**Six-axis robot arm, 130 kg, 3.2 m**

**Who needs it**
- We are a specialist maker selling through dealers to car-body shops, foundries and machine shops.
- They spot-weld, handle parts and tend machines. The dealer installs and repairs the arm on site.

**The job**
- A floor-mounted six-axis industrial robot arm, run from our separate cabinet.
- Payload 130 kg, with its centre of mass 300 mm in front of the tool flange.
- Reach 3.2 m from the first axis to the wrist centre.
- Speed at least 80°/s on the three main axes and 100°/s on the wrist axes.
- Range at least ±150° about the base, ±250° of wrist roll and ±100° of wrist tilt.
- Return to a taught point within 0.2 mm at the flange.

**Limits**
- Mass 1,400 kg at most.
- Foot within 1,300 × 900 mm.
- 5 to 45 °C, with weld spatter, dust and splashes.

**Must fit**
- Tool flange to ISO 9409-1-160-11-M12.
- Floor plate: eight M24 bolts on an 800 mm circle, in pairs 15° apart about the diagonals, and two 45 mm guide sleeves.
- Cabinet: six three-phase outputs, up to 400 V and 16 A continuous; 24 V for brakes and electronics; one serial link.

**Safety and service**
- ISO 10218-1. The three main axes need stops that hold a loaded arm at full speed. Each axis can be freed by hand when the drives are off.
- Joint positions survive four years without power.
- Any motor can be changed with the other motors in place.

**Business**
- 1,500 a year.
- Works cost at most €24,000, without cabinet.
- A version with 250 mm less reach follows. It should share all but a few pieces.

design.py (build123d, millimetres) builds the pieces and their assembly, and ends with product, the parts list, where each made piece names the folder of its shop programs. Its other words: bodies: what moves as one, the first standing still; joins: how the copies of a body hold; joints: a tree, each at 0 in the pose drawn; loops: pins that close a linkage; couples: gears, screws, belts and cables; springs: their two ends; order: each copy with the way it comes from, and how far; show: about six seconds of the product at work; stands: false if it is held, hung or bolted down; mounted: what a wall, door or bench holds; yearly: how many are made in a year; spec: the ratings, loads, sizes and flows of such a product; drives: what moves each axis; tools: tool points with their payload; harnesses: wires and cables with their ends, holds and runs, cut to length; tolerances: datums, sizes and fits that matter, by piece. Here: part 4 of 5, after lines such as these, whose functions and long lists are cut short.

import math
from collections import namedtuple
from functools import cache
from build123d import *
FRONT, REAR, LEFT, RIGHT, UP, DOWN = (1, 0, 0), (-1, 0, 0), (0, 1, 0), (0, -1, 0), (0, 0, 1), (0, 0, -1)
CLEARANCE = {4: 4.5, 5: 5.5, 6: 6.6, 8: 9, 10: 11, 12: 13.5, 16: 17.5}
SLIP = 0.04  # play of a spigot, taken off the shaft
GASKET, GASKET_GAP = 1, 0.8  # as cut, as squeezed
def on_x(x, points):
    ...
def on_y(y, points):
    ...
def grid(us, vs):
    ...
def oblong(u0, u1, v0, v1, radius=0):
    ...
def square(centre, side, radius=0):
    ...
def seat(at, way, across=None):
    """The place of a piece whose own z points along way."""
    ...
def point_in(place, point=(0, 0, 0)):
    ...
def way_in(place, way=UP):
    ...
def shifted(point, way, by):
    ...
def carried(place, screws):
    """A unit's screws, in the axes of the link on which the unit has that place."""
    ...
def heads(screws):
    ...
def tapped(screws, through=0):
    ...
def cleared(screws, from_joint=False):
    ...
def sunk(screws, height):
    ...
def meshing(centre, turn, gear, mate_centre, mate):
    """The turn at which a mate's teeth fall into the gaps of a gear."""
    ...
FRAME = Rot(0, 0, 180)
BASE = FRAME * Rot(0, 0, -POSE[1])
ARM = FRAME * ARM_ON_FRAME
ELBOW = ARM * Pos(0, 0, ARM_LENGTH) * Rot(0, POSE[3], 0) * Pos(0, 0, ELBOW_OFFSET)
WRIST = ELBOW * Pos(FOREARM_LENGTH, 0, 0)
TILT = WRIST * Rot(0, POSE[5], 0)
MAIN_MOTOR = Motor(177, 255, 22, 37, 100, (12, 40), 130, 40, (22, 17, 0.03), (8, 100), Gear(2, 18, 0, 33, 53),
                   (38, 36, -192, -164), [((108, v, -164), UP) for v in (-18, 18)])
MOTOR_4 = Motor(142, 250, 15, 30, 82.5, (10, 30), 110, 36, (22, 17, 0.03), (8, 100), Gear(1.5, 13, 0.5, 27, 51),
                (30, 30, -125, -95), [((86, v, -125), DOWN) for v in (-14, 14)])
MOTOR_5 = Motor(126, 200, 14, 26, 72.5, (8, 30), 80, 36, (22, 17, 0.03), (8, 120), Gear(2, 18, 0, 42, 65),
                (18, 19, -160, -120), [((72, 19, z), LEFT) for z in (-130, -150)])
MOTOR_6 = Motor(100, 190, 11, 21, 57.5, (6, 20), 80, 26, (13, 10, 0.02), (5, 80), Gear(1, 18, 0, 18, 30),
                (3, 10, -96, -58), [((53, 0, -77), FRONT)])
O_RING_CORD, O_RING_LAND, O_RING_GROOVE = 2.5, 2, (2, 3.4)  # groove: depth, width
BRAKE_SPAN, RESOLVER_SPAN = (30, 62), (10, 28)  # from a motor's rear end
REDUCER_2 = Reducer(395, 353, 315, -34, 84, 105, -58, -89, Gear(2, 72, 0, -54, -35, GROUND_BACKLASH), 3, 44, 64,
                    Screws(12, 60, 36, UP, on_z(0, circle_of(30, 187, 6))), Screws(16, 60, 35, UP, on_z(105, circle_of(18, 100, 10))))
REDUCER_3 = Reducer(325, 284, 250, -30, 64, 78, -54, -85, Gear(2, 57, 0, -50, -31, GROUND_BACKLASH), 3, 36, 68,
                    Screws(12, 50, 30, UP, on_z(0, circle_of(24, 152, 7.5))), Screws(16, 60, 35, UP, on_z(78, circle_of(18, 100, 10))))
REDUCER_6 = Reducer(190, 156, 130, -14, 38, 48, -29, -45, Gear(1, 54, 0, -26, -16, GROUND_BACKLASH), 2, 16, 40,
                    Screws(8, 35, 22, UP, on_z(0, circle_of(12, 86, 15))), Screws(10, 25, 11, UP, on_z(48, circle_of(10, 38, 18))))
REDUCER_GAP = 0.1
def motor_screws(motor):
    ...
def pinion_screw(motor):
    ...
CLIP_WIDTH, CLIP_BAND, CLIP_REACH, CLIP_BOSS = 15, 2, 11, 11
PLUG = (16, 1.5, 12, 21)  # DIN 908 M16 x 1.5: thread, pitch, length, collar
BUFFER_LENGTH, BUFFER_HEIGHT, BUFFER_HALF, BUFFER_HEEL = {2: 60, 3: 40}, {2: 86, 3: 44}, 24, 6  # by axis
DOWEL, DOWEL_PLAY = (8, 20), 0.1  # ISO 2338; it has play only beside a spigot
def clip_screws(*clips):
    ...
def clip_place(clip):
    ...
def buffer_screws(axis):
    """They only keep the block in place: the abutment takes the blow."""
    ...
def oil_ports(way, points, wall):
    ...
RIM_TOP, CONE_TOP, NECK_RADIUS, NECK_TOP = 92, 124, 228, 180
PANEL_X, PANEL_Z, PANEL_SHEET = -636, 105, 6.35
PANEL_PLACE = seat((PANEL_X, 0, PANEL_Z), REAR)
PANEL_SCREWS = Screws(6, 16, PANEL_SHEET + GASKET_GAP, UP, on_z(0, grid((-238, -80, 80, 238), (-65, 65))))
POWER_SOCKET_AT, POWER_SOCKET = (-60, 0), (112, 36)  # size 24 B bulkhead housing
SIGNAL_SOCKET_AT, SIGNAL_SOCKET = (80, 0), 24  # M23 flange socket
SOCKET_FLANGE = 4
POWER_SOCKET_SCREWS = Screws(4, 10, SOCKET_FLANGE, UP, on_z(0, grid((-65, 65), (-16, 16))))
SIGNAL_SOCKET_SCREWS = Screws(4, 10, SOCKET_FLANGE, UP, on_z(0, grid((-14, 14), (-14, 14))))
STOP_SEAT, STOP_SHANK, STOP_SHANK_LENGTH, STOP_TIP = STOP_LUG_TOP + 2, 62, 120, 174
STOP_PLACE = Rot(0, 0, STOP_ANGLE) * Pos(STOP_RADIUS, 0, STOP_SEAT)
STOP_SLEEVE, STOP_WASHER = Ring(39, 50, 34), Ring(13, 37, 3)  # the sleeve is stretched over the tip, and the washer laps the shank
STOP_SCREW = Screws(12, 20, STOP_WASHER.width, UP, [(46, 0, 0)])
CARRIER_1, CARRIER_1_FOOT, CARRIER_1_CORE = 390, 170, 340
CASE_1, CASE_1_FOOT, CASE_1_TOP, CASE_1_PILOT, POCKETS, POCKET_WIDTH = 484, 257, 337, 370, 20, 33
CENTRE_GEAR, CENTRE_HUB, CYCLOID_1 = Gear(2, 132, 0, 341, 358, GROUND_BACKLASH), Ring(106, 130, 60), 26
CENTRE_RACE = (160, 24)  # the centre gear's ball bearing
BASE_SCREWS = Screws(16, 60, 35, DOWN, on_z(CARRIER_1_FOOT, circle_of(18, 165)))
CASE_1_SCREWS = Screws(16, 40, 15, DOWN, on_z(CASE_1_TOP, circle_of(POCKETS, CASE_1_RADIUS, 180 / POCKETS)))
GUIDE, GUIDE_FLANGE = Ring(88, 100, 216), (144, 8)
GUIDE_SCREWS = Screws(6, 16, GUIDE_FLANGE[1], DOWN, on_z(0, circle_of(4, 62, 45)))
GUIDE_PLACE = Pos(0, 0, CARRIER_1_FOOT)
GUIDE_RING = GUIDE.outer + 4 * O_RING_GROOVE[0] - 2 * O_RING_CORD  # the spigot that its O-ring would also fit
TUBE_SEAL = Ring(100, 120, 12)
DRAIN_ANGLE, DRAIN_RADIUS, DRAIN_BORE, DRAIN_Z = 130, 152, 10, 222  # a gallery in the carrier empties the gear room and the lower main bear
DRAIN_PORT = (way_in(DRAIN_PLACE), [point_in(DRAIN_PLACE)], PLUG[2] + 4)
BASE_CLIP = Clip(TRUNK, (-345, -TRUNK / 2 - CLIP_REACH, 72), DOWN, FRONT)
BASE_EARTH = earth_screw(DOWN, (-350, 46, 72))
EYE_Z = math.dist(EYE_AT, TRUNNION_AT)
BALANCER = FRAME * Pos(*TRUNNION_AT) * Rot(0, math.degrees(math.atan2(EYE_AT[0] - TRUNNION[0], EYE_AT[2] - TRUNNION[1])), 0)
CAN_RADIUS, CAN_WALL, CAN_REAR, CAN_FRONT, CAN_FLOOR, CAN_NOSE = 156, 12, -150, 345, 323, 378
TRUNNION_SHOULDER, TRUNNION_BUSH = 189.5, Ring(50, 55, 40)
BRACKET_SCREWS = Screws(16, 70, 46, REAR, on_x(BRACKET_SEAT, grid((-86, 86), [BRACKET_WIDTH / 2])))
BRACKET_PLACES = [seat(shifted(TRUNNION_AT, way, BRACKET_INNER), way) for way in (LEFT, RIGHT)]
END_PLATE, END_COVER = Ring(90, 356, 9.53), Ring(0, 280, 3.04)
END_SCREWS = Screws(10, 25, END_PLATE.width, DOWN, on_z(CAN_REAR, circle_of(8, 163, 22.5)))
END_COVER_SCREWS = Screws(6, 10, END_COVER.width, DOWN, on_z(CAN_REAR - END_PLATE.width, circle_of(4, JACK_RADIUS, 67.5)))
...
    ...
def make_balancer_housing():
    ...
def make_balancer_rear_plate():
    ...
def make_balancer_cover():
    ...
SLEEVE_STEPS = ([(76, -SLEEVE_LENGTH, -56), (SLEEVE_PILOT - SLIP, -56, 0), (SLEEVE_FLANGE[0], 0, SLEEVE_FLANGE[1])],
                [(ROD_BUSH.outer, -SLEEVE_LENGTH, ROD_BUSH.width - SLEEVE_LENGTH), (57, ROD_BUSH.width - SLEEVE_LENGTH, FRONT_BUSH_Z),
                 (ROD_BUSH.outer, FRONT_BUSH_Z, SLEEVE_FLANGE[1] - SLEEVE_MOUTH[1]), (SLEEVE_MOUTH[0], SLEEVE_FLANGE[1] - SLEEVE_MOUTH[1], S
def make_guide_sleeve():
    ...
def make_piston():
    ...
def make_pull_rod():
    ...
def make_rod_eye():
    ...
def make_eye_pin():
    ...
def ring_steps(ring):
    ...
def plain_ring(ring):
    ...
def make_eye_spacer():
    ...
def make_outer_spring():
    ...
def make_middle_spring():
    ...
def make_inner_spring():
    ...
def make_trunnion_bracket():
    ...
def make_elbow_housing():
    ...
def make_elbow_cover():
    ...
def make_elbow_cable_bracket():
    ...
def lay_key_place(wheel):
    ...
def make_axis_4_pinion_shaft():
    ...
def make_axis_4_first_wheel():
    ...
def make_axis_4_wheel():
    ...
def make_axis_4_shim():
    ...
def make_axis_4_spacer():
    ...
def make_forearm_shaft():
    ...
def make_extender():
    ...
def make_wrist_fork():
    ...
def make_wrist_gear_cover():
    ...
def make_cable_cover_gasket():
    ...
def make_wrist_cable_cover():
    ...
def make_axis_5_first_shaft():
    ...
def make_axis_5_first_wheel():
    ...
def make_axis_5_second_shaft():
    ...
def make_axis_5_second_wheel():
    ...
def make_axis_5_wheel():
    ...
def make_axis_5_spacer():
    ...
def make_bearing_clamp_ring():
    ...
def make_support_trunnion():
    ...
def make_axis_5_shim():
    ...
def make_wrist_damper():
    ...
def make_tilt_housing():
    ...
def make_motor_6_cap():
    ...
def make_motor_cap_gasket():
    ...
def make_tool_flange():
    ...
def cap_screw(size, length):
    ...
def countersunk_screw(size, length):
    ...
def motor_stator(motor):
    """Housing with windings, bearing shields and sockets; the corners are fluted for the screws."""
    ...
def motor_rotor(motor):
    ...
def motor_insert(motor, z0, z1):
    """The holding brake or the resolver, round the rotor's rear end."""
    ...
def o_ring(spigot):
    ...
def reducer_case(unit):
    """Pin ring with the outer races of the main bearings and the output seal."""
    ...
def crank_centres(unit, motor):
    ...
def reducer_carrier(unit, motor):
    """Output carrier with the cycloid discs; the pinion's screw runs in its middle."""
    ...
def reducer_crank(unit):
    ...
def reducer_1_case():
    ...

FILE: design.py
def reducer_1_carrier():
    r, core, hub = (CARRIER_1 - SLIP) / 2, CARRIER_1_CORE / 2, (CENTRE_HUB.outer + REDUCER_GAP) / 2
    floor = CENTRE_GEAR.z0 - CENTRE_HUB.width - REDUCER_GAP
    with BuildPart() as part:
        turned("z", [(GUIDE.outer / 2, CARRIER_1_FOOT), (r, CARRIER_1_FOOT), (r, CASE_1_FOOT - 2), (core, CASE_1_FOOT - 2), (core, 275.1), (core + 8, 275.1), (core + 8, 314.9),
                     (core, 314.9), (core, CASE_1_TOP - 8), (hub, CASE_1_TOP - 8), (hub, floor), (GUIDE.outer / 2, floor)])
        prism("z", [(0, 0, (CENTRE_RACE[0] + REDUCER_GAP) / 2)], floor, floor + CENTRE_RACE[1] + 2 * REDUCER_GAP, CUT)
        prism("z", [(0, 0, GUIDE.outer / 2 + O_RING_GROOVE[0])], O_RING_LAND, O_RING_LAND + O_RING_GROOVE[1], CUT, place=GUIDE_PLACE)  # seals the cable guide
        with Locations((0, 0, NECK_TOP + 6)), PolarLocations(r, 12, 15):  # lugs round its foot
            Box(20, 56, 10)
        prism("z", [(DRAIN_RADIUS, 0, DRAIN_BORE / 2 + 1)], DRAIN_Z - DRAIN_BORE / 2 - 1, CASE_1_TOP, CUT, place=Rot(0, 0, DRAIN_ANGLE))
        for z in (DRAIN_Z, CASE_1_FOOT + DRAIN_BORE):
            prism("x", [(0, z, DRAIN_BORE / 2)], DRAIN_RADIUS, r, CUT, place=Rot(0, 0, DRAIN_ANGLE))
        machine([tapped(BASE_SCREWS), tapped(carried(GUIDE_PLACE, GUIDE_SCREWS)), *oil_ports(*DRAIN_PORT)])
    return part.part


def reducer_1_gear():
    foot = CENTRE_GEAR.z0 - CENTRE_HUB.width
    with BuildPart() as part:
        shaft([(CENTRE_RACE[0], foot, foot + CENTRE_RACE[1]), (CENTRE_HUB.outer, foot + CENTRE_RACE[1], CENTRE_GEAR.z0), toothed(CENTRE_GEAR)], [(CENTRE_HUB.bore, foot, CENTRE_GEAR.z1)], 0.3)
        cut_teeth(CENTRE_GEAR)
    return part.part


@cache
def bearing_ring(bearing, outer, race=None):
    """The outer or the inner ring; race: the diameter at which they part."""
    middle = race or (bearing.bore + bearing.outer) / 2
    return plain_ring(bearing._replace(bore=middle + REDUCER_GAP) if outer else bearing._replace(outer=middle))


@cache
def lip_seal(seal):
    """The air side lies on z = 0."""
    r, outer, w = seal.bore / 2, seal.outer / 2, seal.width
    with BuildPart() as part:
        turned("z", [(r + 2.5, 0), (outer, 0), (outer, w), (outer - 2.5, w), (outer - 2.5, 0.3 * w), (r + 4, 0.3 * w), (r + 4, 0.9 * w), (r + 2, 0.9 * w), (r, 0.72 * w), (r, 0.62 * w)])
    return part.part


@cache
def parallel_key(key):
    with BuildPart() as part:
        with BuildSketch(Plane.XY.offset(-key[3])):
            SlotOverall(key[2], key[0])
        extrude(amount=key[1])
    return part.part


def square_key(key):
    with BuildPart() as part:
        prism("z", oblong(-key[2] / 2, key[2] / 2, -key[0] / 2, key[0] / 2), -key[3], key[1] - key[3])
    return part.part


def hexagon_nut(nut):
    with BuildPart() as part:
        with BuildSketch():
            RegularPolygon(nut.outer / 2, 6, major_radius=False)
        extrude(amount=0.7 * nut.width)
        prism("z", [(0, 0, nut.outer / 2 - 1)], 0, nut.width, edges=(0, 3))
        prism("z", [(0, 0, nut.bore / 2)], 0, nut.width, CUT)
    return part.part


def damper_sleeve():
    with BuildPart() as part:
        shaft(DAMPER_SLEEVE, [(CLEARANCE[6], 0, WRIST_DAMPER_SCREWS.grip)], 0.3)
    return part.part


def lock_nut(nut):
    with BuildPart() as part:
        shaft(*ring_steps(nut))
        with PolarLocations(nut.outer / 2, 4):
            Box(nut.outer / 14, nut.outer / 11, 3 * nut.width, mode=CUT)
    return part.part


def circlip(clip):
    with BuildPart() as part:
        turned("z", oblong(clip.bore / 2, clip.outer / 2, 0, clip.width))
        prism("z", oblong(0, clip.outer, -7, 7), 0, clip.width, CUT)
    return part.part


@cache
def p_clip(d):
    centre = (d / 2 + CLIP_REACH, d / 2 + CLIP_BAND)
    with BuildPart() as part:
        prism("y", [(*centre, d / 2 + CLIP_BAND - 0.1)], -CLIP_WIDTH / 2, CLIP_WIDTH / 2)
        prism("z", [(-8, -CLIP_WIDTH / 2, 5), (centre[0], -CLIP_WIDTH / 2), (centre[0], CLIP_WIDTH / 2), (-8, CLIP_WIDTH / 2, 5)], 0, CLIP_BAND)
        prism("y", [(centre[0], centre[1] - 0.1, d / 2)], -CLIP_WIDTH, CLIP_WIDTH, CUT)
        Cylinder(CLEARANCE[6] / 2, 3 * CLIP_BAND, mode=CUT)
    return part.part


def oil_plug():
    with BuildPart() as part:
        shaft([(PLUG[0], -PLUG[2], 0), (PLUG[3], 0, 3)], edge=0.4)
        with BuildSketch(Plane.XY.offset(3)):
            RegularPolygon(4, 6, major_radius=False)
        extrude(amount=-7.5, mode=CUT)
    return part.part


def dowel():
    with BuildPart() as part:
        shaft([(DOWEL[0], 0, DOWEL[1])])
    return part.part


def spring_pin(d, length):
    with BuildPart() as part:
        shaft([(d, 0, length)], [(d - 5, 0, length)])
        prism("z", oblong(0, d, -0.5, 0.5), 0, length, CUT)
    return part.part


def buffer_block(axis):
    with BuildPart() as part:
        length, height = BUFFER_LENGTH[axis], BUFFER_HEIGHT[axis]
        prism("y", [(0, 0, 2), (length, 0, BUFFER_HEEL + 0.5), (length, height, 2), (0, height, 2)], -BUFFER_HALF, BUFFER_HALF)
        machine([sunk(buffer_screws(axis), BUFFER_HEIGHT[axis]), cleared(buffer_screws(axis))])
    return part.part


def wall_grommet(ring):
    bore, outer, wall = ring.bore / 2, ring.outer / 2, ring.width
    with BuildPart() as part:
        turned("z", [(bore, -3), (outer, -3), (outer, 0), (outer - 3, 0), (outer - 3, wall), (outer, wall), (outer, wall + 3), (bore, wall + 3)])
    return part.part


def power_socket():
    length, width = POWER_SOCKET
    with BuildPart() as part:
        prism("z", oblong(-70, 70, -22, 22, 5), 0, SOCKET_FLANGE)
        prism("z", oblong(-60, 60, -21, 21, 6), SOCKET_FLANGE, 29)
        prism("z", oblong(1 - length / 2, length / 2 - 1, 1 - width / 2, width / 2 - 1, 2), -10, 0)
        prism("z", oblong(-56, 56, -17, 17, 3), 16, 29, CUT)
        machine([cleared(POWER_SOCKET_SCREWS)])
    return part.part


def signal_socket():
    with BuildPart() as part:
        prism("z", square((0, 0), 37, 4), 0, SOCKET_FLANGE)
        shaft([(SIGNAL_SOCKET - 1, -10, 24)], [(0, -10, 12), (18, 12, 24)])
        machine([cleared(SIGNAL_SOCKET_SCREWS)])
    return part.part


def earth_bar():
    length, width, height = EARTH_BAR
    with BuildPart() as part:
        prism("z", oblong(-length / 2, length / 2, -width / 2, width / 2), 0, height)
        with Locations((0, 0, height)), GridLocations(EARTH_PITCH, 0, EARTH_WAYS, 1):
            Hole(2.75, height - 2)
        with BuildSketch(across("y", -width / 2)), Locations((0, height / 2)), GridLocations(EARTH_PITCH, 0, EARTH_WAYS, 1):  # heads of the clamping screws
            Circle(3.5)
        extrude(amount=3)
        machine([cleared(EARTH_BAR_SCREWS)])
    return part.part


def battery():
    length, width, height = BATTERY
    with BuildPart() as part:
        prism("z", oblong(-38, 38, -7, 7, 4), 0, BATTERY_SCREWS.grip)
        prism("z", oblong(-length / 2, length / 2, -width / 2, width / 2, 4), 0, height, edges=(0, 3))
        machine([cleared(BATTERY_SCREWS)])
    return part.part


def board_spacer():
    with BuildPart() as part:
        with BuildSketch():
            RegularPolygon(3.5, 6, major_radius=False)
            Circle(2, mode=CUT)
        extrude(amount=SPACER_HEIGHT)
    return part.part


def coil_standoff():
    with BuildPart() as part:
        with BuildSketch():
            RegularPolygon(5, 6, major_radius=False)
        extrude(amount=COIL_POST.grip)
        prism("z", [(0, 0, COIL_POST.size / 2)], COIL_POST.grip - COIL_POST.length, 0)
        machine([tapped(COIL_POST_THREAD)])
    return part.part


def button_boot():
    """It snaps into the cover's hole and closes it over the button."""
    inside, waist, t = BUTTON_CAP / 2 + 0.3, BOOT_HOLE / 2, BOX_SHEET
    with BuildPart() as part:
        turned("z", [(inside, -1.5), (waist + 2, -1.5), (waist + 2, 0), (waist + 0.3, 0), (waist + 0.3, t), (waist + 2, t), (waist + 2, t + 1.5), (waist - 0.5, t + 1.5),
                     (waist - 0.5, t + 4.5, 2), (0, t + 4.5), (0, t + 3.5), (inside, t + 3.5, 0.8)])
    return part.part


def push_button():
    with BuildPart() as part:
        prism("z", square((0, 0), 12, 1), 0, 8)
        prism("z", [(0, 0, BUTTON_CAP / 2)], 8, SPACER_HEIGHT + BOX_SHEET + 3, edges=(0, 1.5))
    return part.part


# ================================================================ where the pieces lie

MOTOR_PLACES = {1: FRAME * MOTOR_1_PLACE, 2: FRAME * MOTOR_2_PLACE, 3: ELBOW * MOTOR_3_PLACE, 4: ELBOW * MOTOR_4_PLACE, 5: WRIST * MOTOR_5_PLACE, 6: TILT * MOTOR_6_PLACE}
MOTORS = {1: MAIN_MOTOR, 2: MAIN_MOTOR, 3: MAIN_MOTOR, 4: MOTOR_4, 5: MOTOR_5, 6: MOTOR_6}
MAIN_MOTORS = [MOTOR_PLACES[axis] for axis in (1, 2, 3)]
MAIN_REDUCERS = [FRAME * REDUCER_2_PLACE, ELBOW * REDUCER_3_PLACE]
MAIN_OUTPUTS = [ARM * OUTPUT_2_PLACE, ARM * OUTPUT_3_PLACE]
FLANGE = TILT * REDUCER_6_PLACE
PANEL_FACE = BASE * PANEL_PLACE * Pos(0, 0, GASKET_GAP)
POWER_PLACE, SIGNAL_PLACE = (PANEL_FACE * Pos(*at, PANEL_SHEET) for at in (POWER_SOCKET_AT, SIGNAL_SOCKET_AT))
EYE = BALANCER * seat((0, 0, EYE_Z), RIGHT, UP)
ROD = BALANCER * Pos(0, 0, PISTON_Z)


def in_mesh(place, gear, mate_place, mate):
    """mate_place, turned about its z until the teeth mesh with those of the gear at place."""
    seen = mate_place.inverse() * place
    x, y, _ = way_in(seen, FRONT)
    return mate_place * Rot(0, 0, meshing(point_in(seen), math.degrees(math.atan2(y, x)), gear, (0, 0), mate))


def crank_places(output, unit, axis):
    return [in_mesh(MOTOR_PLACES[axis], MOTORS[axis].pinion, output * Pos(*centre), unit.crank) for centre in crank_centres(unit, MOTORS[axis])]


CENTRE_GEAR_PLACE = in_mesh(MOTOR_PLACES[1] * Rot(180, 0, 0), MAIN_MOTOR.pinion, FRAME, CENTRE_GEAR)
CRANKS = {2: crank_places(MAIN_OUTPUTS[0], REDUCER_2, 2), 3: crank_places(MAIN_OUTPUTS[1], REDUCER_3, 3), 6: crank_places(FLANGE, REDUCER_6, 6)}
WHEEL_4_PLACE, WHEEL_5_PLACE = ELBOW * GEARS_4, TILT * GEARS_5
LAY_4 = in_mesh(WHEEL_4_PLACE, WHEEL_4, ELBOW * GEARS_4 * Pos(*LAY_4_AT), LAY_PINION_4)
SECOND_5 = in_mesh(WHEEL_5_PLACE, WHEEL_5, WRIST * GEARS_5 * Pos(*SECOND_5_AT), SECOND_PINION_5)
FIRST_5 = in_mesh(SECOND_5, SECOND_WHEEL_5, WRIST * GEARS_5 * Pos(*FIRST_5_AT), FIRST_PINION_5)
ROTORS = MOTOR_PLACES | {4: in_mesh(LAY_4, FIRST_WHEEL_4, MOTOR_PLACES[4], MOTOR_4.pinion), 5: in_mesh(FIRST_5, FIRST_WHEEL_5, MOTOR_PLACES[5], MOTOR_5.pinion)}
LAY_SHAFTS = [(LAY_4, LAY_4_SPAN, FIRST_WHEEL_4), (FIRST_5, LAY_5_SPAN, FIRST_WHEEL_5), (SECOND_5, LAY_5_SPAN, SECOND_WHEEL_5)]
LAY_BEARINGS = [place * Pos(0, 0, z) for place, span, _ in LAY_SHAFTS for z in (span[0] - LAY_BEARING.width, span[1])]
BUFFERS = {2: [FRAME * place for place in BUFFER_2_PLACES], 3: [ARM * place for place in BUFFER_3_PLACES]}

TRUNK_CLIPS = [(BASE, BASE_CLIP), *[(FRAME, clip) for clip in RISER_CLIPS]]
LINK_CLIPS = [(FRAME * SHOULDER_BRACKET_PLACE, SHOULDER_CLIP), *[(ARM, clip) for clip in ARM_CLIPS], *[(ELBOW * ELBOW_BRACKET_PLACE, clip) for clip in ELBOW_BRACKET_CLIPS]]

FOREARM_CLIPS = [(ELBOW, ELBOW_CLIP), (ELBOW, REAR_CLIP), (WRIST, WRIST_CLIPS[0])]
LEAD_CLIPS = [*[(WRIST, clip) for clip in WRIST_CLIPS[1:]], (TILT * SUPPORT_PLACE, COIL_CLIP)]
ALL_CLIPS = [*TRUNK_CLIPS, *LINK_CLIPS, *FOREARM_CLIPS, *LEAD_CLIPS]
OIL_PORTS = [*[(FRAME, port) for port in FRAME_PORTS], (ELBOW, ELBOW_PORTS), (ELBOW, ELBOW_COVER_PORTS), (WRIST, GEAR_COVER_PORTS), (TILT, TILT_PORT), (BASE, DRAIN_PORT)]
DOWELS = [*[ELBOW * seat(p, REAR) for p in on_x(GEAR_JOINT_4, ELBOW_DOWELS)], ELBOW * seat((COLLAR_X, *COLLAR_DOWEL[0]), FRONT),
          WRIST * seat((WRIST_REAR, *COLLAR_DOWEL[0]), FRONT), *[WRIST * seat(p, RIGHT) for p in on_y(GEAR_JOINT_5, WRIST_DOWELS)]]

# Cap screws are of class 12.9 and go in with medium thread lock, which also seals them; so does the rod in its eye. Earth screws go in dry.
SCREWS = {  # every set of cap screws, with the place of the axes that it is drawn in
    "Carrier screw": [(BASE, BASE_SCREWS), *[(ARM, screws) for screws in ARM_SCREWS]],
    "Reducer 1 screw": [(FRAME, CASE_1_SCREWS)],
    "Reducer 2 screw": [(MAIN_REDUCERS[0], REDUCER_2.case_screws)],
    "Reducer 3 screw": [(MAIN_REDUCERS[1], REDUCER_3.case_screws)],
    "Main motor screw": [(place, motor_screws(MAIN_MOTOR)) for place in MAIN_MOTORS],
    "Main pinion screw": [(place, pinion_screw(MAIN_MOTOR)) for place in MAIN_MOTORS],
    **{f"Motor {axis} screw": [(MOTOR_PLACES[axis], motor_screws(MOTORS[axis]))] for axis in (4, 5, 6)},
    **{f"Pinion {axis} screw": [(ROTORS[axis], pinion_screw(MOTORS[axis]))] for axis in (4, 5, 6)},
    "Cover screw": [(BASE * GUIDE_PLACE, GUIDE_SCREWS), (BASE * PANEL_PLACE, PANEL_SCREWS), (FRAME * BOX_PLACE, BOX_SCREWS)],
    "Lid screw": [(BALANCER, END_COVER_SCREWS), (ARM * ARM_COVER_PLACE, ARM_COVER_SCREWS)],
    "Socket screw": [(POWER_PLACE, POWER_SOCKET_SCREWS), (SIGNAL_PLACE, SIGNAL_SOCKET_SCREWS)],
    "Earth bar screw": [(PANEL_FACE * EARTH_BAR_PLACE, EARTH_BAR_SCREWS)],
    "Earth screw": [(PANEL_FACE, PANEL_EARTH), (BASE, BASE_EARTH), (ARM, ARM_EARTH)],
    "Board screw": [(FRAME * MEASURING_PLACE, MEASURING_SCREWS), (FRAME * BATTERY_PLACE, BATTERY_SCREWS), (FRAME * BRAKE_PLACE, BRAKE_BOARD_SCREWS)],
    "Guard screw": [(FRAME * BRAKE_PLACE, BRAKE_POST_SCREWS)],
    "Stop screw": [(BASE * STOP_PLACE, STOP_SCREW)],
    "Axis 2 buffer screw": [(place, buffer_screws(2)) for place in BUFFERS[2]],
    "Buffer screw": [(place, buffer_screws(3)) for place in BUFFERS[3]],
    "Cable bracket screw": [(FRAME * SHOULDER_BRACKET_PLACE, SHOULDER_BRACKET_SCREWS), (ELBOW * ELBOW_BRACKET_PLACE, ELBOW_BRACKET_SCREWS),
                            (FRAME * LOOP_GUARD_PLACE, LOOP_GUARD_SCREWS)],
    "Clip screw": [(place, *clip_screws(clip)) for place, clip in ALL_CLIPS],
    "Trunnion screw": [(FRAME * place, BRACKET_SCREWS) for place in BRACKET_PLACES],
    "Rear plate screw": [(BALANCER, END_SCREWS)],
    "Sleeve screw": [(BALANCER * SLEEVE_PLACE, SLEEVE_SCREWS)],
    "Eye pin screw": [(ARM * PIN_PLACE, PIN_SCREW)],
    "Elbow cover screw": [(ELBOW, ELBOW_COVER_SCREWS)],
    "Collar screw": [(ELBOW * EXTENDER_PLACE, screws) for screws in (REAR_COLLAR_SCREWS, FRONT_COLLAR_SCREWS)],
    "Wrist cover screw": [(WRIST, GEAR_COVER_SCREWS), (WRIST * CABLE_COVER_PLACE, CABLE_COVER_SCREWS)],
    "Wrist damper screw": [(WRIST * WRIST_DAMPER_PLACE, WRIST_DAMPER_SCREWS)],
    "Axis 5 wheel screw": [(WHEEL_5_PLACE, WHEEL_5_SCREWS)],
    "Support screw": [(TILT * SUPPORT_PLACE, SUPPORT_SCREWS)],
    "Motor cap screw": [(TILT * CAP_PLACE, CAP_SCREWS)],
    "Reducer 6 screw": [(FLANGE, REDUCER_6.case_screws)],
    "Tool flange screw": [(FLANGE, REDUCER_6.output_screws)],
}


def at_each(places, piece):
    return [place * piece for place in places]


def screwed(name):
    return [place * seat(head, screws.way) * cap_screw(screws.size, screws.length) for place, screws in SCREWS[name] for head in heads(screws)]


def clipped(clips):
    return [place * clip_place(clip) * p_clip(clip.d) for place, clip in clips]


if __name__ == "__main__":
    assembly = Compound(children=[
        BASE * make_base(),  # Base-1
        BASE * PANEL_PLACE * Pos(0, 0, (GASKET_GAP - GASKET) / 2) * make_connector_gasket(),  # Connector gasket-1
        PANEL_FACE * make_connector_plate(),  # Connector plate-1
        POWER_PLACE * power_socket(),  # Power socket-1
        SIGNAL_PLACE * signal_socket(),  # Signal socket-1
        BASE * reducer_1_carrier(),  # Reducer 1 carrier-1
        BASE * GUIDE_PLACE * make_cable_guide(),  # Cable guide-1
        BASE * GUIDE_PLACE * o_ring(GUIDE_RING),  # Guide O-ring-1
        BASE * LINER_PLACE * make_guide_liner(),  # Guide liner-1
        BASE * STOP_PLACE * make_stop_pin(),  # Stop pin-1
        BASE * STOP_PLACE * Pos(0, 0, STOP_TIP - STOP_SLEEVE.width) * plain_ring(STOP_SLEEVE),  # Stop sleeve-1
        BASE * STOP_PLACE * Pos(*STOP_SCREW.points) * plain_ring(STOP_WASHER),  # Stop washer-1

        FRAME * make_frame(),  # Frame-1
        FRAME * reducer_1_case(),  # Reducer 1 case-1
        FRAME * Pos(0, 0, CASE_1_TOP) * o_ring(CASE_1_PILOT),  # Reducer 1 O-ring-1
        CENTRE_GEAR_PLACE * reducer_1_gear(),  # Reducer 1 centre gear-1
        FRAME * seat((0, 0, GEAR_ROOM_1 + TUBE_SEAL.width + 1), DOWN) * lip_seal(TUBE_SEAL),  # Tube seal-1
        FRAME * SHOULDER_BRACKET_PLACE * make_shoulder_cable_bracket(),  # Shoulder cable bracket-1
        FRAME * LOOP_GUARD_PLACE * make_loop_guard(),  # Loop guard-1
        FRAME * GROMMET_PLACE * wall_grommet(BOX_GROMMET),  # Box grommet-1
        FRAME * MEASURING_PLACE * make_measurement_board(),  # Measurement board-1
        FRAME * BATTERY_PLACE * battery(),  # Backup battery-1
        FRAME * BRAKE_PLACE * make_brake_release_board(),  # Brake release board-1
        *at_each([FRAME * BRAKE_PLACE * Pos(*at, BOARD) for at in BUTTONS], push_button()),  # Brake release button
        *at_each([FRAME * BRAKE_PLACE * Pos(*at, BOARD) for at in BRAKE_POSTS], board_spacer()),  # Board standoff
        FRAME * BOX_PLACE * Pos(0, 0, (GASKET_GAP - GASKET) / 2) * make_board_cover_gasket(),  # Board cover gasket-1
        FRAME * BOX_PLACE * Pos(0, 0, GASKET_GAP) * make_board_cover(),  # Board cover-1
        *at_each([FRAME * BRAKE_PLACE * Pos(*at, BOARD + SPACER_HEIGHT) for at in BUTTONS], button_boot()),  # Button boot
        FRAME * BRAKE_PLACE * Pos(0, 0, BOARD + SPACER_HEIGHT + BOX_SHEET) * make_button_guard(),  # Button guard-1

        *at_each(MAIN_MOTORS, motor_stator(MAIN_MOTOR)),  # Main motor stator
        *at_each(MAIN_MOTORS, motor_rotor(MAIN_MOTOR)),  # Main motor rotor
        *at_each(MAIN_MOTORS, motor_insert(MAIN_MOTOR, *BRAKE_SPAN)),  # Main motor brake
        *at_each(MAIN_MOTORS, motor_insert(MAIN_MOTOR, *RESOLVER_SPAN)),  # Main motor resolver
        *at_each(MAIN_MOTORS, o_ring(MAIN_MOTOR.spigot)),  # Main motor O-ring
        *at_each(MAIN_MOTORS, make_main_pinion()),  # Main pinion
        MAIN_REDUCERS[0] * reducer_case(REDUCER_2),  # Reducer 2 case-1
        MAIN_REDUCERS[0] * Rot(180, 0, 0) * o_ring(REDUCER_2.body),  # Reducer 2 O-ring-1
        MAIN_OUTPUTS[0] * reducer_carrier(REDUCER_2, MAIN_MOTOR),  # Reducer 2 carrier-1
        *at_each(CRANKS[2], reducer_crank(REDUCER_2)),  # Reducer 2 crank
        MAIN_REDUCERS[1] * reducer_case(REDUCER_3),  # Reducer 3 case-1
        MAIN_REDUCERS[1] * Rot(180, 0, 0) * o_ring(REDUCER_3.body),  # Reducer 3 O-ring-1
        MAIN_OUTPUTS[1] * reducer_carrier(REDUCER_3, MAIN_MOTOR),  # Reducer 3 carrier-1
        *at_each(CRANKS[3], reducer_crank(REDUCER_3)),  # Reducer 3 crank

        ARM * make_lower_arm(),  # Lower arm-1
        ARM * ARM_COVER_PLACE * make_arm_cover(),  # Arm cover-1
        *at_each(BUFFERS[2], buffer_block(2)),  # Axis 2 buffer
        *at_each(BUFFERS[3], buffer_block(3)),  # Axis 3 buffer

        BALANCER * make_balancer_housing(),  # Balancer housing-1
        BALANCER * Pos(0, 0, CAN_REAR - END_PLATE.width) * make_balancer_rear_plate(),  # Balancer rear plate-1
        BALANCER * Pos(0, 0, CAN_REAR - END_PLATE.width - END_COVER.width) * make_balancer_cover(),  # Balancer cover-1
        BALANCER * SLEEVE_PLACE * make_guide_sleeve(),  # Guide sleeve-1
        *at_each([BALANCER * SLEEVE_PLACE * Pos(0, 0, z) for _, z, _ in SLEEVE_STEPS[1][::2]], plain_ring(ROD_BUSH)),  # Rod bush
        BALANCER * Pos(0, 0, OUTER_SPRING.seat) * make_outer_spring(),  # Outer spring-1
        BALANCER * Pos(0, 0, MIDDLE_SPRING.seat) * make_middle_spring(),  # Middle spring-1
        BALANCER * Pos(0, 0, INNER_SPRING.seat) * make_inner_spring(),  # Inner spring-1
        ROD * make_pull_rod(),  # Pull rod-1
        ROD * make_piston(),  # Piston-1
        ROD * seat((0, 0, PISTON_BACK), DOWN) * hexagon_nut(PISTON_NUT),  # Piston nut-1
        EYE * make_rod_eye(),  # Rod eye-1
        EYE * Pos(0, 0, -EYE_BEARING.width / 2) * bearing_ring(EYE_BEARING, True),  # Eye bearing outer ring-1
        EYE * Pos(0, 0, -EYE_BEARING.width / 2) * bearing_ring(EYE_BEARING, False),  # Eye bearing inner ring-1
        EYE * Pos(0, 0, EYE_BEARING.width / 2) * circlip(EYE_CIRCLIP),  # Eye circlip-1
        ARM * PIN_PLACE * make_eye_pin(),  # Eye pin-1
        ARM * PIN_PLACE * seat((0, 0, -EYE_BEARING.width / 2), DOWN) * make_eye_spacer(),  # Eye spacer-1
        *at_each([FRAME * place for place in BRACKET_PLACES], make_trunnion_bracket()),  # Trunnion bracket
        *at_each([FRAME * place * Pos(0, 0, 1) for place in BRACKET_PLACES], plain_ring(TRUNNION_BUSH)),  # Trunnion bush

        ELBOW * make_elbow_housing(),  # Elbow housing-1
        ELBOW * make_elbow_cover(),  # Elbow cover-1
        ELBOW * seat((TAIL_SEAL_X, 0, 0), FRONT) * lip_seal(TUBE_SEAL),  # Tube seal-2
        ELBOW * ELBOW_BRACKET_PLACE * make_elbow_cable_bracket(),  # Elbow cable bracket-1
        MOTOR_PLACES[4] * motor_stator(MOTOR_4),  # Motor 4 stator-1
        ROTORS[4] * motor_rotor(MOTOR_4),  # Motor 4 rotor-1
        MOTOR_PLACES[4] * motor_insert(MOTOR_4, *BRAKE_SPAN),  # Motor 4 brake-1
        MOTOR_PLACES[4] * motor_insert(MOTOR_4, *RESOLVER_SPAN),  # Motor 4 resolver-1
        MOTOR_PLACES[4] * o_ring(MOTOR_4.spigot),  # Motor 4 O-ring-1
        ROTORS[4] * make_axis_4_pinion(),  # Axis 4 pinion-1
        LAY_4 * make_axis_4_pinion_shaft(),  # Axis 4 pinion shaft-1
        LAY_4 * make_axis_4_first_wheel(),  # Axis 4 first wheel-1
        WHEEL_4_PLACE * make_axis_4_wheel(),  # Axis 4 wheel-1
        WHEEL_4_PLACE * Pos(0, 0, WHEEL_4.z0 - SPACER_4.width) * make_axis_4_spacer(),  # Axis 4 spacer-1
        ELBOW * seat((SHIM_4_SEAT, 0, 0), REAR) * make_axis_4_shim(),  # Axis 4 shim-1
        WHEEL_4_PLACE * Pos(0, 0, WHEEL_4.z1) * lock_nut(FOREARM_NUT),  # Forearm lock nut-1
        ELBOW * WHEEL_4_KEY_PLACE * square_key(WHEEL_4_KEY),  # Forearm key-1
        ELBOW * seat((FRONT_BEARING_X, 0, 0), FRONT) * bearing_ring(FRONT_BEARING, True),  # Front bearing outer ring-1
        ELBOW * seat((FRONT_BEARING_X, 0, 0), FRONT) * bearing_ring(FRONT_BEARING, False),  # Front bearing inner ring-1
        ELBOW * seat((REAR_BEARING_X, 0, 0), FRONT) * bearing_ring(REAR_BEARING, True),  # Rear bearing outer ring-1
        ELBOW * seat((REAR_BEARING_X, 0, 0), FRONT) * bearing_ring(REAR_BEARING, False),  # Rear bearing inner ring-1
        ELBOW * seat((FRONT_SEAL_X + FRONT_SEAL.width, 0, 0), REAR) * lip_seal(FRONT_SEAL),  # Forearm seal-1
        ELBOW * make_forearm_shaft(),  # Forearm shaft-1
        ELBOW * EXTENDER_PLACE * make_extender(),  # Extender-1

        WRIST * make_wrist_fork(),  # Wrist fork-1
        WRIST * make_wrist_gear_cover(),  # Wrist gear cover-1
        WRIST * seat((0, CABLE_CHEEK_Y + (GASKET_GAP + GASKET) / 2, 0), RIGHT) * make_cable_cover_gasket(),  # Cable cover gasket-1
        WRIST * CABLE_COVER_PLACE * make_wrist_cable_cover(),  # Wrist cable cover-1
        WRIST * BULKHEAD_PLACE * wall_grommet(BULKHEAD_GROMMET),  # Bulkhead grommet-1
        WRIST * WRIST_DAMPER_PLACE * make_wrist_damper(),  # Wrist damper-1
        *at_each([WRIST * WRIST_DAMPER_PLACE * seat(p, FRONT) for p in WRIST_DAMPER_SCREWS.points], damper_sleeve()),  # Damper sleeve
        MOTOR_PLACES[5] * motor_stator(MOTOR_5),  # Motor 5 stator-1
        ROTORS[5] * motor_rotor(MOTOR_5),  # Motor 5 rotor-1
        MOTOR_PLACES[5] * motor_insert(MOTOR_5, *BRAKE_SPAN),  # Motor 5 brake-1
        MOTOR_PLACES[5] * motor_insert(MOTOR_5, *RESOLVER_SPAN),  # Motor 5 resolver-1
        MOTOR_PLACES[5] * o_ring(MOTOR_5.spigot),  # Motor 5 O-ring-1
        ROTORS[5] * make_axis_5_pinion(),  # Axis 5 pinion-1
        FIRST_5 * make_axis_5_first_shaft(),  # Axis 5 first shaft-1
        FIRST_5 * make_axis_5_first_wheel(),  # Axis 5 first wheel-1
        SECOND_5 * make_axis_5_second_shaft(),  # Axis 5 second shaft-1
        SECOND_5 * make_axis_5_second_wheel(),  # Axis 5 second wheel-1
        *[place * lay_key_place(wheel) * parallel_key(LAY_KEY) for place, _, wheel in LAY_SHAFTS],  # Wheel key
        *at_each(LAY_BEARINGS, bearing_ring(LAY_BEARING, True, LAY_RACE)),  # Roller bearing outer ring
        *at_each(LAY_BEARINGS, bearing_ring(LAY_BEARING, False, LAY_RACE)),  # Roller bearing inner ring
        WHEEL_5_PLACE * make_axis_5_wheel(),  # Axis 5 wheel-1
        *at_each([WHEEL_5_PLACE * Pos(shifted(at, DOWN, WHEEL_5_PIN[2])) for at in WHEEL_5_PINS], spring_pin(*WHEEL_5_PIN[:2])),  # Axis 5 wheel pin
        TILT * seat((0, -TILT_HALF, 0), RIGHT) * make_axis_5_spacer(),  # Axis 5 spacer-1
        WRIST * seat((0, CLAMP_RING_Y, 0), LEFT) * bearing_ring(GEAR_SIDE_BEARING, True),  # Gear side bearing outer ring-1
        WRIST * seat((0, CLAMP_RING_Y, 0), LEFT) * bearing_ring(GEAR_SIDE_BEARING, False),  # Gear side bearing inner ring-1
        WRIST * CLAMP_RING_PLACE * make_bearing_clamp_ring(),  # Bearing clamp ring-1
        *at_each([WRIST * CLAMP_RING_PLACE * Pos(at) for at in heads(CLAMP_RING_SCREWS)], countersunk_screw(*CLAMP_RING_SCREWS[:2])),  # Clamp ring screw
        WRIST * seat((0, -FORK_HALF, 0), RIGHT) * lip_seal(GEAR_SIDE_SEAL),  # Gear side seal-1
        WRIST * seat((0, CABLE_CHEEK_Y, 0), RIGHT) * bearing_ring(SUPPORT_BEARING, True),  # Support bearing outer ring-1
        WRIST * seat((0, CABLE_CHEEK_Y, 0), RIGHT) * bearing_ring(SUPPORT_BEARING, False),  # Support bearing inner ring-1
        WRIST * seat((0, FORK_HALF + 1, 0), LEFT) * lip_seal(SUPPORT_SEAL),  # Support seal-1

        TILT * make_tilt_housing(),  # Tilt housing-1
        TILT * SUPPORT_PLACE * make_support_trunnion(),  # Support trunnion-1
        TILT * seat((0, CABLE_CHEEK_Y, 0), LEFT) * make_axis_5_shim(),  # Axis 5 shim-1
        TILT * SUPPORT_PLACE * plain_ring(SUPPORT_GROMMET),  # Trunnion grommet-1
        *at_each([TILT * SUPPORT_PLACE * Pos(*COIL_POST.points[0]), WRIST * seat(*CHEEK_POST.points, LEFT)], coil_standoff()),  # Coil standoff
        TILT * seat((TILT_REAR - (GASKET_GAP + GASKET) / 2, 0, 0), FRONT) * make_motor_cap_gasket(),  # Motor cap gasket-1
        TILT * CAP_PLACE * make_motor_6_cap(),  # Motor 6 cap-1
        MOTOR_PLACES[6] * motor_stator(MOTOR_6),  # Motor 6 stator-1
        MOTOR_PLACES[6] * motor_rotor(MOTOR_6),  # Motor 6 rotor-1
        MOTOR_PLACES[6] * motor_insert(MOTOR_6, *BRAKE_SPAN),  # Motor 6 brake-1
        MOTOR_PLACES[6] * motor_insert(MOTOR_6, *RESOLVER_SPAN),  # Motor 6 resolver-1
        MOTOR_PLACES[6] * o_ring(MOTOR_6.spigot),  # Motor 6 O-ring-1
        MOTOR_PLACES[6] * make_axis_6_pinion(),  # Axis 6 pinion-1
        FLANGE * reducer_case(REDUCER_6),  # Reducer 6 case-1
        FLANGE * Rot(180, 0, 0) * o_ring(REDUCER_6.body),  # Reducer 6 O-ring-1
        FLANGE * reducer_carrier(REDUCER_6, MOTOR_6),  # Reducer 6 carrier-1
        *at_each(CRANKS[6], reducer_crank(REDUCER_6)),  # Reducer 6 crank
        FLANGE * make_tool_flange(),  # Tool flange-1

        *clipped(TRUNK_CLIPS),  # Trunk clip
        *clipped(LINK_CLIPS),  # Arm clip

        *clipped(FOREARM_CLIPS),  # Forearm clip
        *clipped(LEAD_CLIPS),  # Wrist clip
        *at_each([link * seat(p, way) for link, (way, points, _) in OIL_PORTS for p in points], oil_plug()),  # Oil plug
        *at_each([place * Pos(0, 0, -DOWEL[1] / 2) for place in DOWELS], dowel()),  # Dowel
        *screwed("Carrier screw"),  # Carrier screw
        *screwed("Reducer 1 screw"),  # Reducer 1 screw
        *screwed("Reducer 2 screw"),  # Reducer 2 screw
        *screwed("Reducer 3 screw"),  # Reducer 3 screw
        *screwed("Main motor screw"),  # Main motor screw
        *screwed("Main pinion screw"),  # Main pinion screw
        *screwed("Motor 4 screw"),  # Motor 4 screw
        *screwed("Pinion 4 screw"),  # Pinion 4 screw
        *screwed("Motor 5 screw"),  # Motor 5 screw
        *screwed("Pinion 5 screw"),  # Pinion 5 screw
        *screwed("Motor 6 screw"),  # Motor 6 screw
        *screwed("Pinion 6 screw"),  # Pinion 6 screw
        *screwed("Cover screw"),  # Cover screw
        *screwed("Lid screw"),  # Lid screw
        *screwed("Socket screw"),  # Socket screw
        PANEL_FACE * EARTH_BAR_PLACE * earth_bar(),  # Earth bar-1
        *screwed("Earth bar screw"),  # Earth bar screw
        *screwed("Earth screw"),  # Earth screw
        *screwed("Board screw"),  # Board screw
        *screwed("Guard screw"),  # Guard screw
        *screwed("Stop screw"),  # Stop screw
        *screwed("Axis 2 buffer screw"),  # Axis 2 buffer screw
        *screwed("Buffer screw"),  # Buffer screw
        *screwed("Cable bracket screw"),  # Cable bracket screw
        *screwed("Clip screw"),  # Clip screw
        *screwed("Trunnion screw"),  # Trunnion screw
        *screwed("Rear plate screw"),  # Rear plate screw
        *screwed("Sleeve screw"),  # Sleeve screw
        *screwed("Eye pin screw"),  # Eye pin screw
        *screwed("Elbow cover screw"),  # Elbow cover screw
        *at_each([place * seat(p, screws.way) * Pos(0, 0, COLLAR_GRIP) for place, screws in SCREWS["Collar screw"] for p in screws.points], plain_ring(COLLAR_WASHER)),  # Collar washer
        *screwed("Collar screw"),  # Collar screw
        *screwed("Wrist cover screw"),  # Wrist cover screw
        *screwed("Wrist damper screw"),  # Wrist damper screw
        *screwed("Axis 5 wheel screw"),  # Axis 5 wheel screw
        *screwed("Support screw"),  # Support screw
        *screwed("Motor cap screw"),  # Motor cap screw
        *screwed("Reducer 6 screw"),  # Reducer 6 screw
        *screwed("Tool flange screw"),  # Tool flange screw
    ])

# ================================================================ wiring

# Pins of the boards' sockets, from pin 1
BUS_PINS = ["+24V", "GND", "RS485_A", "RS485_B", "PTC0", "PTC6", "GND"]
BRAKE_PINS = ["BRAKE_0V"] * 7 + [None, "RELEASE_24V", *[f"BRAKE{axis}" for axis in MOTORS], "SERVICE_24V"]
WRIST_PLUGS, AXIS_6_PAIRS = ("Mini-Fit 2x3", "Micro-Fit 2x5"), on_y(109, grid([-312], (46, 24)))
BRAKE_AMPS = {1: 1, 2: 1, 3: 1, 4: 0.8, 5: 0.6, 6: 0.5}


def feedback_pins(axis):
    return [f"EXC{(axis + 2) // 3}", "GND", f"SIN{axis}", "VMID", f"COS{axis}", "VMID", f"PTC{axis - 1}", f"PTC{axis}", "GND"]


def copies(name, first, last=None):
    return [f"{name}-{n}" for n in range(first, (last or first) + 1)]


def motor_copy(axis, part):
    return f"Main motor {part}-{axis}" if axis < 4 else f"Motor {axis} {part}-1"


def motor_ends(axis):
    """Power and feedback never share a housing."""
    place, kinds = MOTOR_PLACES[axis], {4: ("M17 6", "M17 9"), 5: WRIST_PLUGS}.get(axis, ("M23 6", "M23 9"))
    return {f"{name}{axis}": {"on": motor_copy(axis, "stator"), "by": kind, "at": point_in(place, at), "out": way_in(place, out), "row": way_in(place, UP if axis > 4 else FRONT),
                              "keyed": "by the length of its branch"}
            for name, kind, (at, out) in zip(("motor", "resolver"), kinds, MOTORS[axis].sockets)}


def axis_6_plugs(out, other):
    """One half of each of the two inline pairs, which lie on the back of motor 5, under the cable cover."""
    return {name: {"on": "Motor 5 stator-1", "by": kind, "at": point_in(WRIST, at), "out": way_in(WRIST, out), "row": way_in(WRIST), "mates": f"{other}.{name}",
                   "keyed": "by the length of its branch", "after": "Cable bracket screw-1"} for name, kind, at in zip(("motor6", "resolver6"), WRIST_PLUGS, AXIS_6_PAIRS)}


def earth_end(k, out):
    place, screws = SCREWS["Earth screw"][k]
    return {"on": f"Earth screw-{k + 1}", "by": "ring M6", "at": point_in(place, screws.points[0]), "out": way_in(place, out), "row": way_in(place, screws.way)}


def panel_end(socket, kind, place):
    return {"on": "Connector plate-1", "drawn": socket, "by": kind, "at": point_in(place, (0, 0, -10)), "out": way_in(place, DOWN), "fitted_in_place": True}


def breakout(place, at, along):
    return {"at": point_in(place, at), "along": way_in(place, along)}


def clip_hold(copy, place, clip):
    return {"by": copy} | breakout(place * clip_place(clip), (clip.d / 2 + CLIP_REACH, 0, clip.d / 2 + CLIP_BAND), LEFT)


def robot_wire(size, colour):
    """Fine strands in a thin, slippery skin; the 24 V lines are insulated for the motors' voltage too."""
    return f"{size} mm2 flex PTFE 600 V {colour}"


def feedback_cable(axis):
    return {"kind": "8x0.14 screened twisted-pair robot cable", "from": f"feedback{(axis + 2) // 3}", "to": f"resolver{axis}",
            "cores": [[net, str((axis - 1) % 3 * 9 + pin), str(pin), colour, 0.02] for pin, (net, colour) in enumerate(zip(feedback_pins(axis), CORE_COLOURS), 1)]}


def sleeved(*via):
    return {"via": list(via), "cover": "orange sleeve"}


def led(place, *points):
    return [point_in(place, p) for p in points]


CLIP_COPIES = [*copies("Trunk clip", 1, 3), *copies("Arm clip", 1, 5), *copies("Forearm clip", 1, 3), *copies("Wrist clip", 1, 5)]
CLIP_NAMES = ["base", "riser", "wall", "shoulder", "arm", "head", "elbow", "web", "gear case", "rear", "neck", "cheek", "nose", "upper", "post", "coil"]
CLIP_HOLDS = [(name, clip_hold(copy, *clip)) for name, copy, clip in zip(CLIP_NAMES, CLIP_COPIES, ALL_CLIPS)]
PHASE_WIRES = {1: (4, 14), 2: (4, 14), 3: (4, 14), 4: (1, 6), 5: (1, 4.5), 6: (1, 3.5)}  # mm2, amps at rated torque
PHASES = [("U", "black"), ("V", "brown"), ("W", "grey")]
MOTOR_WAYS = {"U": 1, "V": 2, "PE": 3, "brake": 4, "brake return": 5, "W": 6}  # a servo power insert has 1, 2, PE, 4, 5, 6: its third way is the leading earth contact, on the shell
CORE_COLOURS = ["white", "brown", "green", "yellow", "grey", "pink", "blue", "red"]

# Supply rails, all but BATTERY from the controller's cabinet, which also holds the six drives and the stop circuit that cuts them and drops the brakes:
#   motors 1 to 6     three phases to 400 V; 14 A (42 A peak) on axes 1 to 3, then 6, 4.5 and 3.5 A; power socket to each motor's plug, each with its PE
#   RELEASE_24V       24 V, 4.9 A, from the cabinet's brake relay; power socket to the brake release board, and on through a diode to each brake,
#                     whose coil a 30 V suppressor empties in about 50 ms
#   SERVICE_24V       24 V, fused at 3 A on the board, for the six release buttons
#   +24V              24 V, 0.3 A; signal socket to the measurement board, which answers over RS-485
#   BATTERY           7.2 V, keeps the turn counts while the cabinet is off
#   resolvers and thermistors   one screened cable from each motor to the measurement board; the thermistors go on in series to the signal socket
#   PE                the power socket's leading earth terminal, which bonds its housing, to the earth bar on the connector plate;
#                     from there one wire to each motor's earth contact, to the base and to the lower arm
# Along axis 1 the trunk stands free for 470 in a loose braid, inside the lined guide. That is 360 degrees a metre at most: its single pairs bear 500, and its wires over 1000.
ARM_HARNESS = {
    "name": "Axes 1 to 6", "after": "Cable bracket screw-1",
    "ends": {
        "power": panel_end("Power socket-1", "heavy-duty 46", POWER_PLACE) | {"amps": 16, "mm2": 4}, "signal": panel_end("Signal socket-1", "M23 12", SIGNAL_PLACE),
        "power PE": {"on": "Power socket-1", "by": "ferrule", "at": point_in(POWER_PLACE, (POWER_SOCKET[0] / 2 - 6, 0, -10)), "out": way_in(POWER_PLACE, DOWN)},
        "earth": {"on": "Earth bar-1", "by": "ferrule", "at": point_in(PANEL_FACE * EARTH_BAR_PLACE, (0, 0, EARTH_BAR[2])), "out": way_in(PANEL_FACE, DOWN),
                  "row": way_in(PANEL_FACE, FRONT), "pitch": EARTH_PITCH},
        "base earth": earth_end(1, REAR), "arm earth": earth_end(2, (0.8, 0, -0.6)),
        **{name: {"board": "Measurement board-1", "ref": ref, "keyed": "by a blanked way and its label"} for name, ref in (("bus", "J1"), ("feedback1", "J2"), ("feedback2", "J3"))},
        "brakes": {"board": "Brake release board-1", "ref": "J1", "fitted_in_place": True},
        **{name: end for axis in range(1, 6) for name, end in motor_ends(axis).items()}, **axis_6_plugs(REAR, "Axis 6 lead"),
    },
    "holds": {
        **dict(CLIP_HOLDS[:-len(LEAD_CLIPS)]),
        "box": {"by": "Box grommet-1"} | breakout(FRAME * GROMMET_PLACE, (0, 0, BOX_GROMMET.width / 2), UP),
        "bulkhead": {"by": "Bulkhead grommet-1"} | breakout(WRIST * BULKHEAD_PLACE, (0, 0, BULKHEAD_GROMMET.width / 2), UP),
        "foot": breakout(BASE, (-470, -12, 74), FRONT), "deck": breakout(FRAME, (-62, -92, 440), (0.75, -0.65, -0.1)), "window": breakout(ARM, (-22, -332, 715), (-0.3, -0.45, 0.85)),
        "fork1": breakout(FRAME, (80, 56, 436), (0.45, 0.9, -0.1)), "fork2": breakout(FRAME, (250, 180, 625), (0.7, 0, 0.7)),
        "fork3": breakout(ELBOW, (180, -96, -192), (-0.75, 0.55, -0.35)), "fork4": breakout(ELBOW, (120, 168, -196), (-0.7, 0.7, 0)),
    },
    "runs": [
        ["power", 180, "foot"], ["signal", 200, "foot"], ["power PE", 170, "foot"], {"via": ["earth", 255, "foot"], "cover": "ties"}, ["foot", 140, "base earth"], sleeved("foot", 130, "base"),
        {"via": ["base", 845, *led(BASE, (-130, 0, 45), (-22, 0, 62), (0, 0, 130), (0, 0, 400)), "riser"], "cover": "orange braid"},
        sleeved("riser", 210, *led(FRAME, (-RISER_LOOP / 2, -20, RISER_Z + 68)), "wall"), sleeved("wall", 220, *led(FRAME, (-118, -28, 500)), "deck"),
        sleeved("deck", 160, *led(FRAME, (-5, -92, 460)), "box"), ["box", 110, "bus"], ["box", 120, "feedback1"], ["box", 110, "feedback2"], ["box", 130, "brakes"],
        sleeved("deck", 250, *led(FRAME, (0, -95, 430), (35, -40, 430), (48, 10, 434)), "fork1"), sleeved("fork1", 145, "motor1"), sleeved("fork1", 105, "resolver1"),
        sleeved("fork1", 335, *led(FRAME, (122, 130, 440), (175, 165, 520)), "fork2"), sleeved("fork2", 105, "motor2"), sleeved("fork2", 130, "resolver2"),
        sleeved("deck", 505, *led(FRAME, (-22, -190, 432), (0, -288, 428), (70, -329, 416), (165, -328, 420)), "shoulder"),
        sleeved("shoulder", 765, *led(ARM, (15, -298, -15), (55, -235, 120), (61, -235, 250)), "arm"),
        sleeved("arm", 375, *led(ARM, (30, -255, 560)), "window"), ["window", 135, "arm earth"], sleeved("window", 185, "head"),
        sleeved("head", 690, *led(ARM, (-60, -374, 1150), (10, -374, 1320)), "elbow"),
        sleeved("elbow", 220, *led(ELBOW * ELBOW_BRACKET_PLACE * Pos(0, ELBOW_BRACKET_SHIFT), (68, -28, 180), (76, -24, 110)), "web"),
        sleeved("web", 193, *led(ELBOW, (246, -138, -130)), "fork3"), sleeved("fork3", 125, "motor3"), sleeved("fork3", 125, "resolver3"),
        sleeved("fork3", 295, *led(ELBOW, (150, -30, -205), (150, 90, -202)), "fork4"), sleeved("fork4", 138, "motor4"), sleeved("fork4", 122, "resolver4"),
        sleeved("fork4", 310, *led(ELBOW, (20, 180, -216)), "gear case"),
        sleeved("gear case", 270, *led(ELBOW, (-270, 130, -205)), "rear"),
        sleeved("rear", 1700, *led(ELBOW, (-322, 16, -35), (-270, 0, 0), (0, 0, 0), (600, 0, -30), (1040, 30, 15)), "bulkhead"), ["bulkhead", 26, "neck"],
        ["neck", 100, "motor5"], ["neck", 100, "resolver5"], ["neck", 148, *led(WRIST, (-396, 90, 46)), "motor6"], ["neck", 195, *led(WRIST, (-394, 90, 26)), "resolver6"],
    ],
    "wires": [
        *[[f"M{axis}_{phase}", f"power.{3 * axis - 2 + k}", f"motor{axis}.{MOTOR_WAYS[phase]}", robot_wire(size, colour), amps]
          for axis, (size, amps) in PHASE_WIRES.items() for k, (phase, colour) in enumerate(PHASES)],
        ["PE", "power PE.1", f"earth.{EARTH_WAYS}", robot_wire(4, "green-yellow")],
        *[["PE", f"earth.{axis}", f"motor{axis}.{MOTOR_WAYS['PE']}", robot_wire(size, "green-yellow")] for axis, (size, _) in PHASE_WIRES.items()],
        *[["PE", f"earth.{way}", f"{end}.1", robot_wire(4, "green-yellow")] for way, end in enumerate(("base earth", "arm earth"), len(MOTORS) + 1)],
        *[[net, f"power.{pin}", f"brakes.{BRAKE_PINS.index(net) + 1}", robot_wire(1, colour), amps]
          for pin, (net, colour, amps) in enumerate([("RELEASE_24V", "red", 4.9), ("SERVICE_24V", "violet", 1), ("BRAKE_0V", "blue", 4.9)], 25)],
        *[[net, f"brakes.{pin}", f"motor{axis}.{MOTOR_WAYS[way]}", robot_wire(0.5, colour), amps] for axis, amps in BRAKE_AMPS.items()
          for net, pin, way, colour in ((f"BRAKE{axis}", axis + 9, "brake", "red"), ("BRAKE_0V", axis + 1, "brake return", "blue"))],
    ],
    "cables": [
        *[{"kind": "2x0.14 screened twisted-pair robot cable", "from": "signal", "to": "bus",
           "cores": [[BUS_PINS[k], str(k + 1), str(k + 1), CORE_COLOURS[k], 0.02 if first else 0.3] for k in (first, first + 1)]} for first in (0, 2, 4)],
        *[feedback_cable(axis) for axis in MOTORS],
    ],
}
MOTOR_6_WIRES = {**{phase: (f"M6_{phase}", robot_wire(1, colour), PHASE_WIRES[6][1]) for phase, colour in PHASES}, "PE": ("PE", robot_wire(1, "green-yellow")),
                 "brake": ("BRAKE6", robot_wire(0.5, "red"), BRAKE_AMPS[6]), "brake return": ("BRAKE_0V", robot_wire(0.5, "blue"), BRAKE_AMPS[6])}
# The coil's inner turn is free, and rolls out backward as it unwinds; its outer turn is clipped down on the cheek, below it
FREE_TURN = on_y(158, [(50, -23), (53, 19), (25, 53), (-22, 61), (-74, 42), (-104, -5), (-92, -52)])
AXIS_6_LEAD = {  # it is renewed with motor 6, and the rest of the wiring stays in place
    "name": "Axis 6 lead", "after": "Coil standoff-1",
    "ends": {"motor": {"on": "Motor 6 stator-1", "by": "lead", "at": point_in(MOTOR_PLACES[6], MOTOR_6.sockets[0][0]), "out": way_in(MOTOR_PLACES[6], FRONT)},
             **axis_6_plugs(FRONT, ARM_HARNESS["name"])},
    "holds": {**dict(CLIP_HOLDS[-len(LEAD_CLIPS):]), "trunnion": {"by": "Trunnion grommet-1"} | breakout(TILT * SUPPORT_PLACE, (0, 0, SUPPORT_GROMMET.width / 2), UP)},
    "runs": [["motor", 41, "trunnion"],
             {"via": ["trunnion", 135, *led(TILT * SUPPORT_PLACE, (-6, -4, 45), (0, 18, 68), (22, 28, 71)), "coil", 395, *led(WRIST, *FREE_TURN), "post",
                      157, *led(WRIST, (30, 140, -60)), "nose", 155, *led(WRIST, (35, 131, 58)), "upper", 160, "cheek"], "cover": "braid"},
             ["cheek", 104, "motor6"], ["cheek", 110, "resolver6"]],
    "wires": [[net, f"motor.{MOTOR_WAYS[way]}", f"motor6.{MOTOR_WAYS[way]}", *wire] for way, (net, *wire) in MOTOR_6_WIRES.items()],
    "cables": [{"kind": "2x0.08 screened twisted-pair robot cable", "from": "motor", "to": "resolver6",  # single pairs bear the bend and twist at axis 5
                "cores": [[feedback_pins(6)[k], str(k + 7), str(k + 1), CORE_COLOURS[k], 0.02] for k in (first, first + 1)]} for first in (0, 2, 4, 6)],
}
BATTERY_LEAD = {
    "name": "Battery lead", "after": "Board screw-5",
    "ends": {"battery": {"on": "Backup battery-1", "by": "lead", "at": point_in(FRAME * BATTERY_PLACE, (BATTERY[0] / 2, 0, 12)), "out": way_in(FRAME * BATTERY_PLACE, FRONT)},
             "board": {"board": "Measurement board-1", "ref": "J4"}},
    "runs": [{"via": ["battery", 50, "board"], "cover": "twisted"}],
    "wires": [["BATTERY", "battery.1", "board.1", "AWG24 red", 0.02], ["GND", "battery.2", "board.2", "AWG24 black", 0.02]],
}

# ================================================================ product

ORANGE = "#ee8a34 paint"
IRON, ALUMINIUM, GEAR_STEEL, SHAFT_STEEL, SHEET_STEEL, NBR = "ductile iron", "aluminium A356", "case-hardening steel 16MnCr5", "alloy steel 42CrMo4", "mild steel S235", "rubber NBR"
ACETAL = "acetal (POM)"
MADE = [
    (IRON, ORANGE, ["Base", "Frame", "Lower arm", "Balancer housing", "Trunnion bracket", "Elbow housing", "Forearm shaft", "Tilt housing", "Guide sleeve", "Rod eye"]),
    (IRON, "blackened steel", ["Piston"]),
    (ALUMINIUM, ORANGE, ["Elbow cover", "Extender", "Wrist fork", "Wrist gear cover", "Wrist cable cover", "Motor 6 cap"]),
    (SHEET_STEEL, ORANGE, ["Connector plate", "Board cover", "Button guard", "Arm cover", "Balancer rear plate", "Balancer cover", "Shoulder cable bracket", "Loop guard",
                           "Elbow cable bracket"]),
    (GEAR_STEEL, "ground steel", ["Main pinion", "Axis 4 pinion", "Axis 4 first wheel", "Axis 4 pinion shaft", "Axis 4 wheel", "Axis 5 pinion", "Axis 5 first wheel",
                                  "Axis 5 first shaft", "Axis 5 second wheel", "Axis 5 second shaft", "Axis 5 wheel", "Axis 6 pinion"]),
    (SHAFT_STEEL, "blackened steel", ["Tool flange", "Eye pin", "Eye spacer", "Axis 4 spacer", "Support trunnion", "Cable guide"]),
    (SHAFT_STEEL, "ground steel", ["Axis 5 spacer"]),
    (SHEET_STEEL, "blackened steel", ["Bearing clamp ring"]),
    (ACETAL, "black plastic", ["Guide liner"]),
    (SHAFT_STEEL, "chrome", ["Pull rod"]),
    (SHAFT_STEEL, ORANGE, ["Stop pin"]),
    ("spring steel", "black paint", ["Outer spring", "Middle spring", "Inner spring"]),
    (SHEET_STEEL, "ground steel", ["Axis 4 shim", "Axis 5 shim"]),
    (NBR, "black rubber", ["Connector gasket", "Board cover gasket", "Cable cover gasket", "Motor cap gasket"]),
    (NBR, "#ee8a34 rubber", ["Wrist damper"]),
    ("FR4", "green plastic", ["Measurement board", "Brake release board"]),
]


def screw_set(name, *sets):
    """The copies of some sets of a screw, or of all."""
    counts = [len(screws.points) for _, screws in SCREWS[name]]
    return [copy for k in sets or range(len(counts)) for copy in copies(name, sum(counts[:k]) + 1, sum(counts[:k + 1]))]


def thread(d, pitch, start, end, male=False):
    return {"male": male, "d": d, "pitch": pitch, "from": start, "to": end}


def threads(*sets):
    return [thread(holes.d, holes.pitch, p, shifted(p, holes.way, -holes.depth)) for holes in map(tapped, sets) for p in holes.points]


def unit(name, parts):
    """The parts of one bought unit: piece, grams, finish, and the screws that go into it."""
    return {piece: {"bought": name, "material": "steel", "grams": grams, "finish": finish} | ({"threads": threads(*sets)} if sets else {}) for piece, grams, finish, *sets in parts}


def ring_unit(spigot):
    return {"bought": f"O-ring {spigot - 2 * O_RING_GROOVE[0]:g} x {O_RING_CORD} NBR", "material": NBR, "finish": "black rubber"}
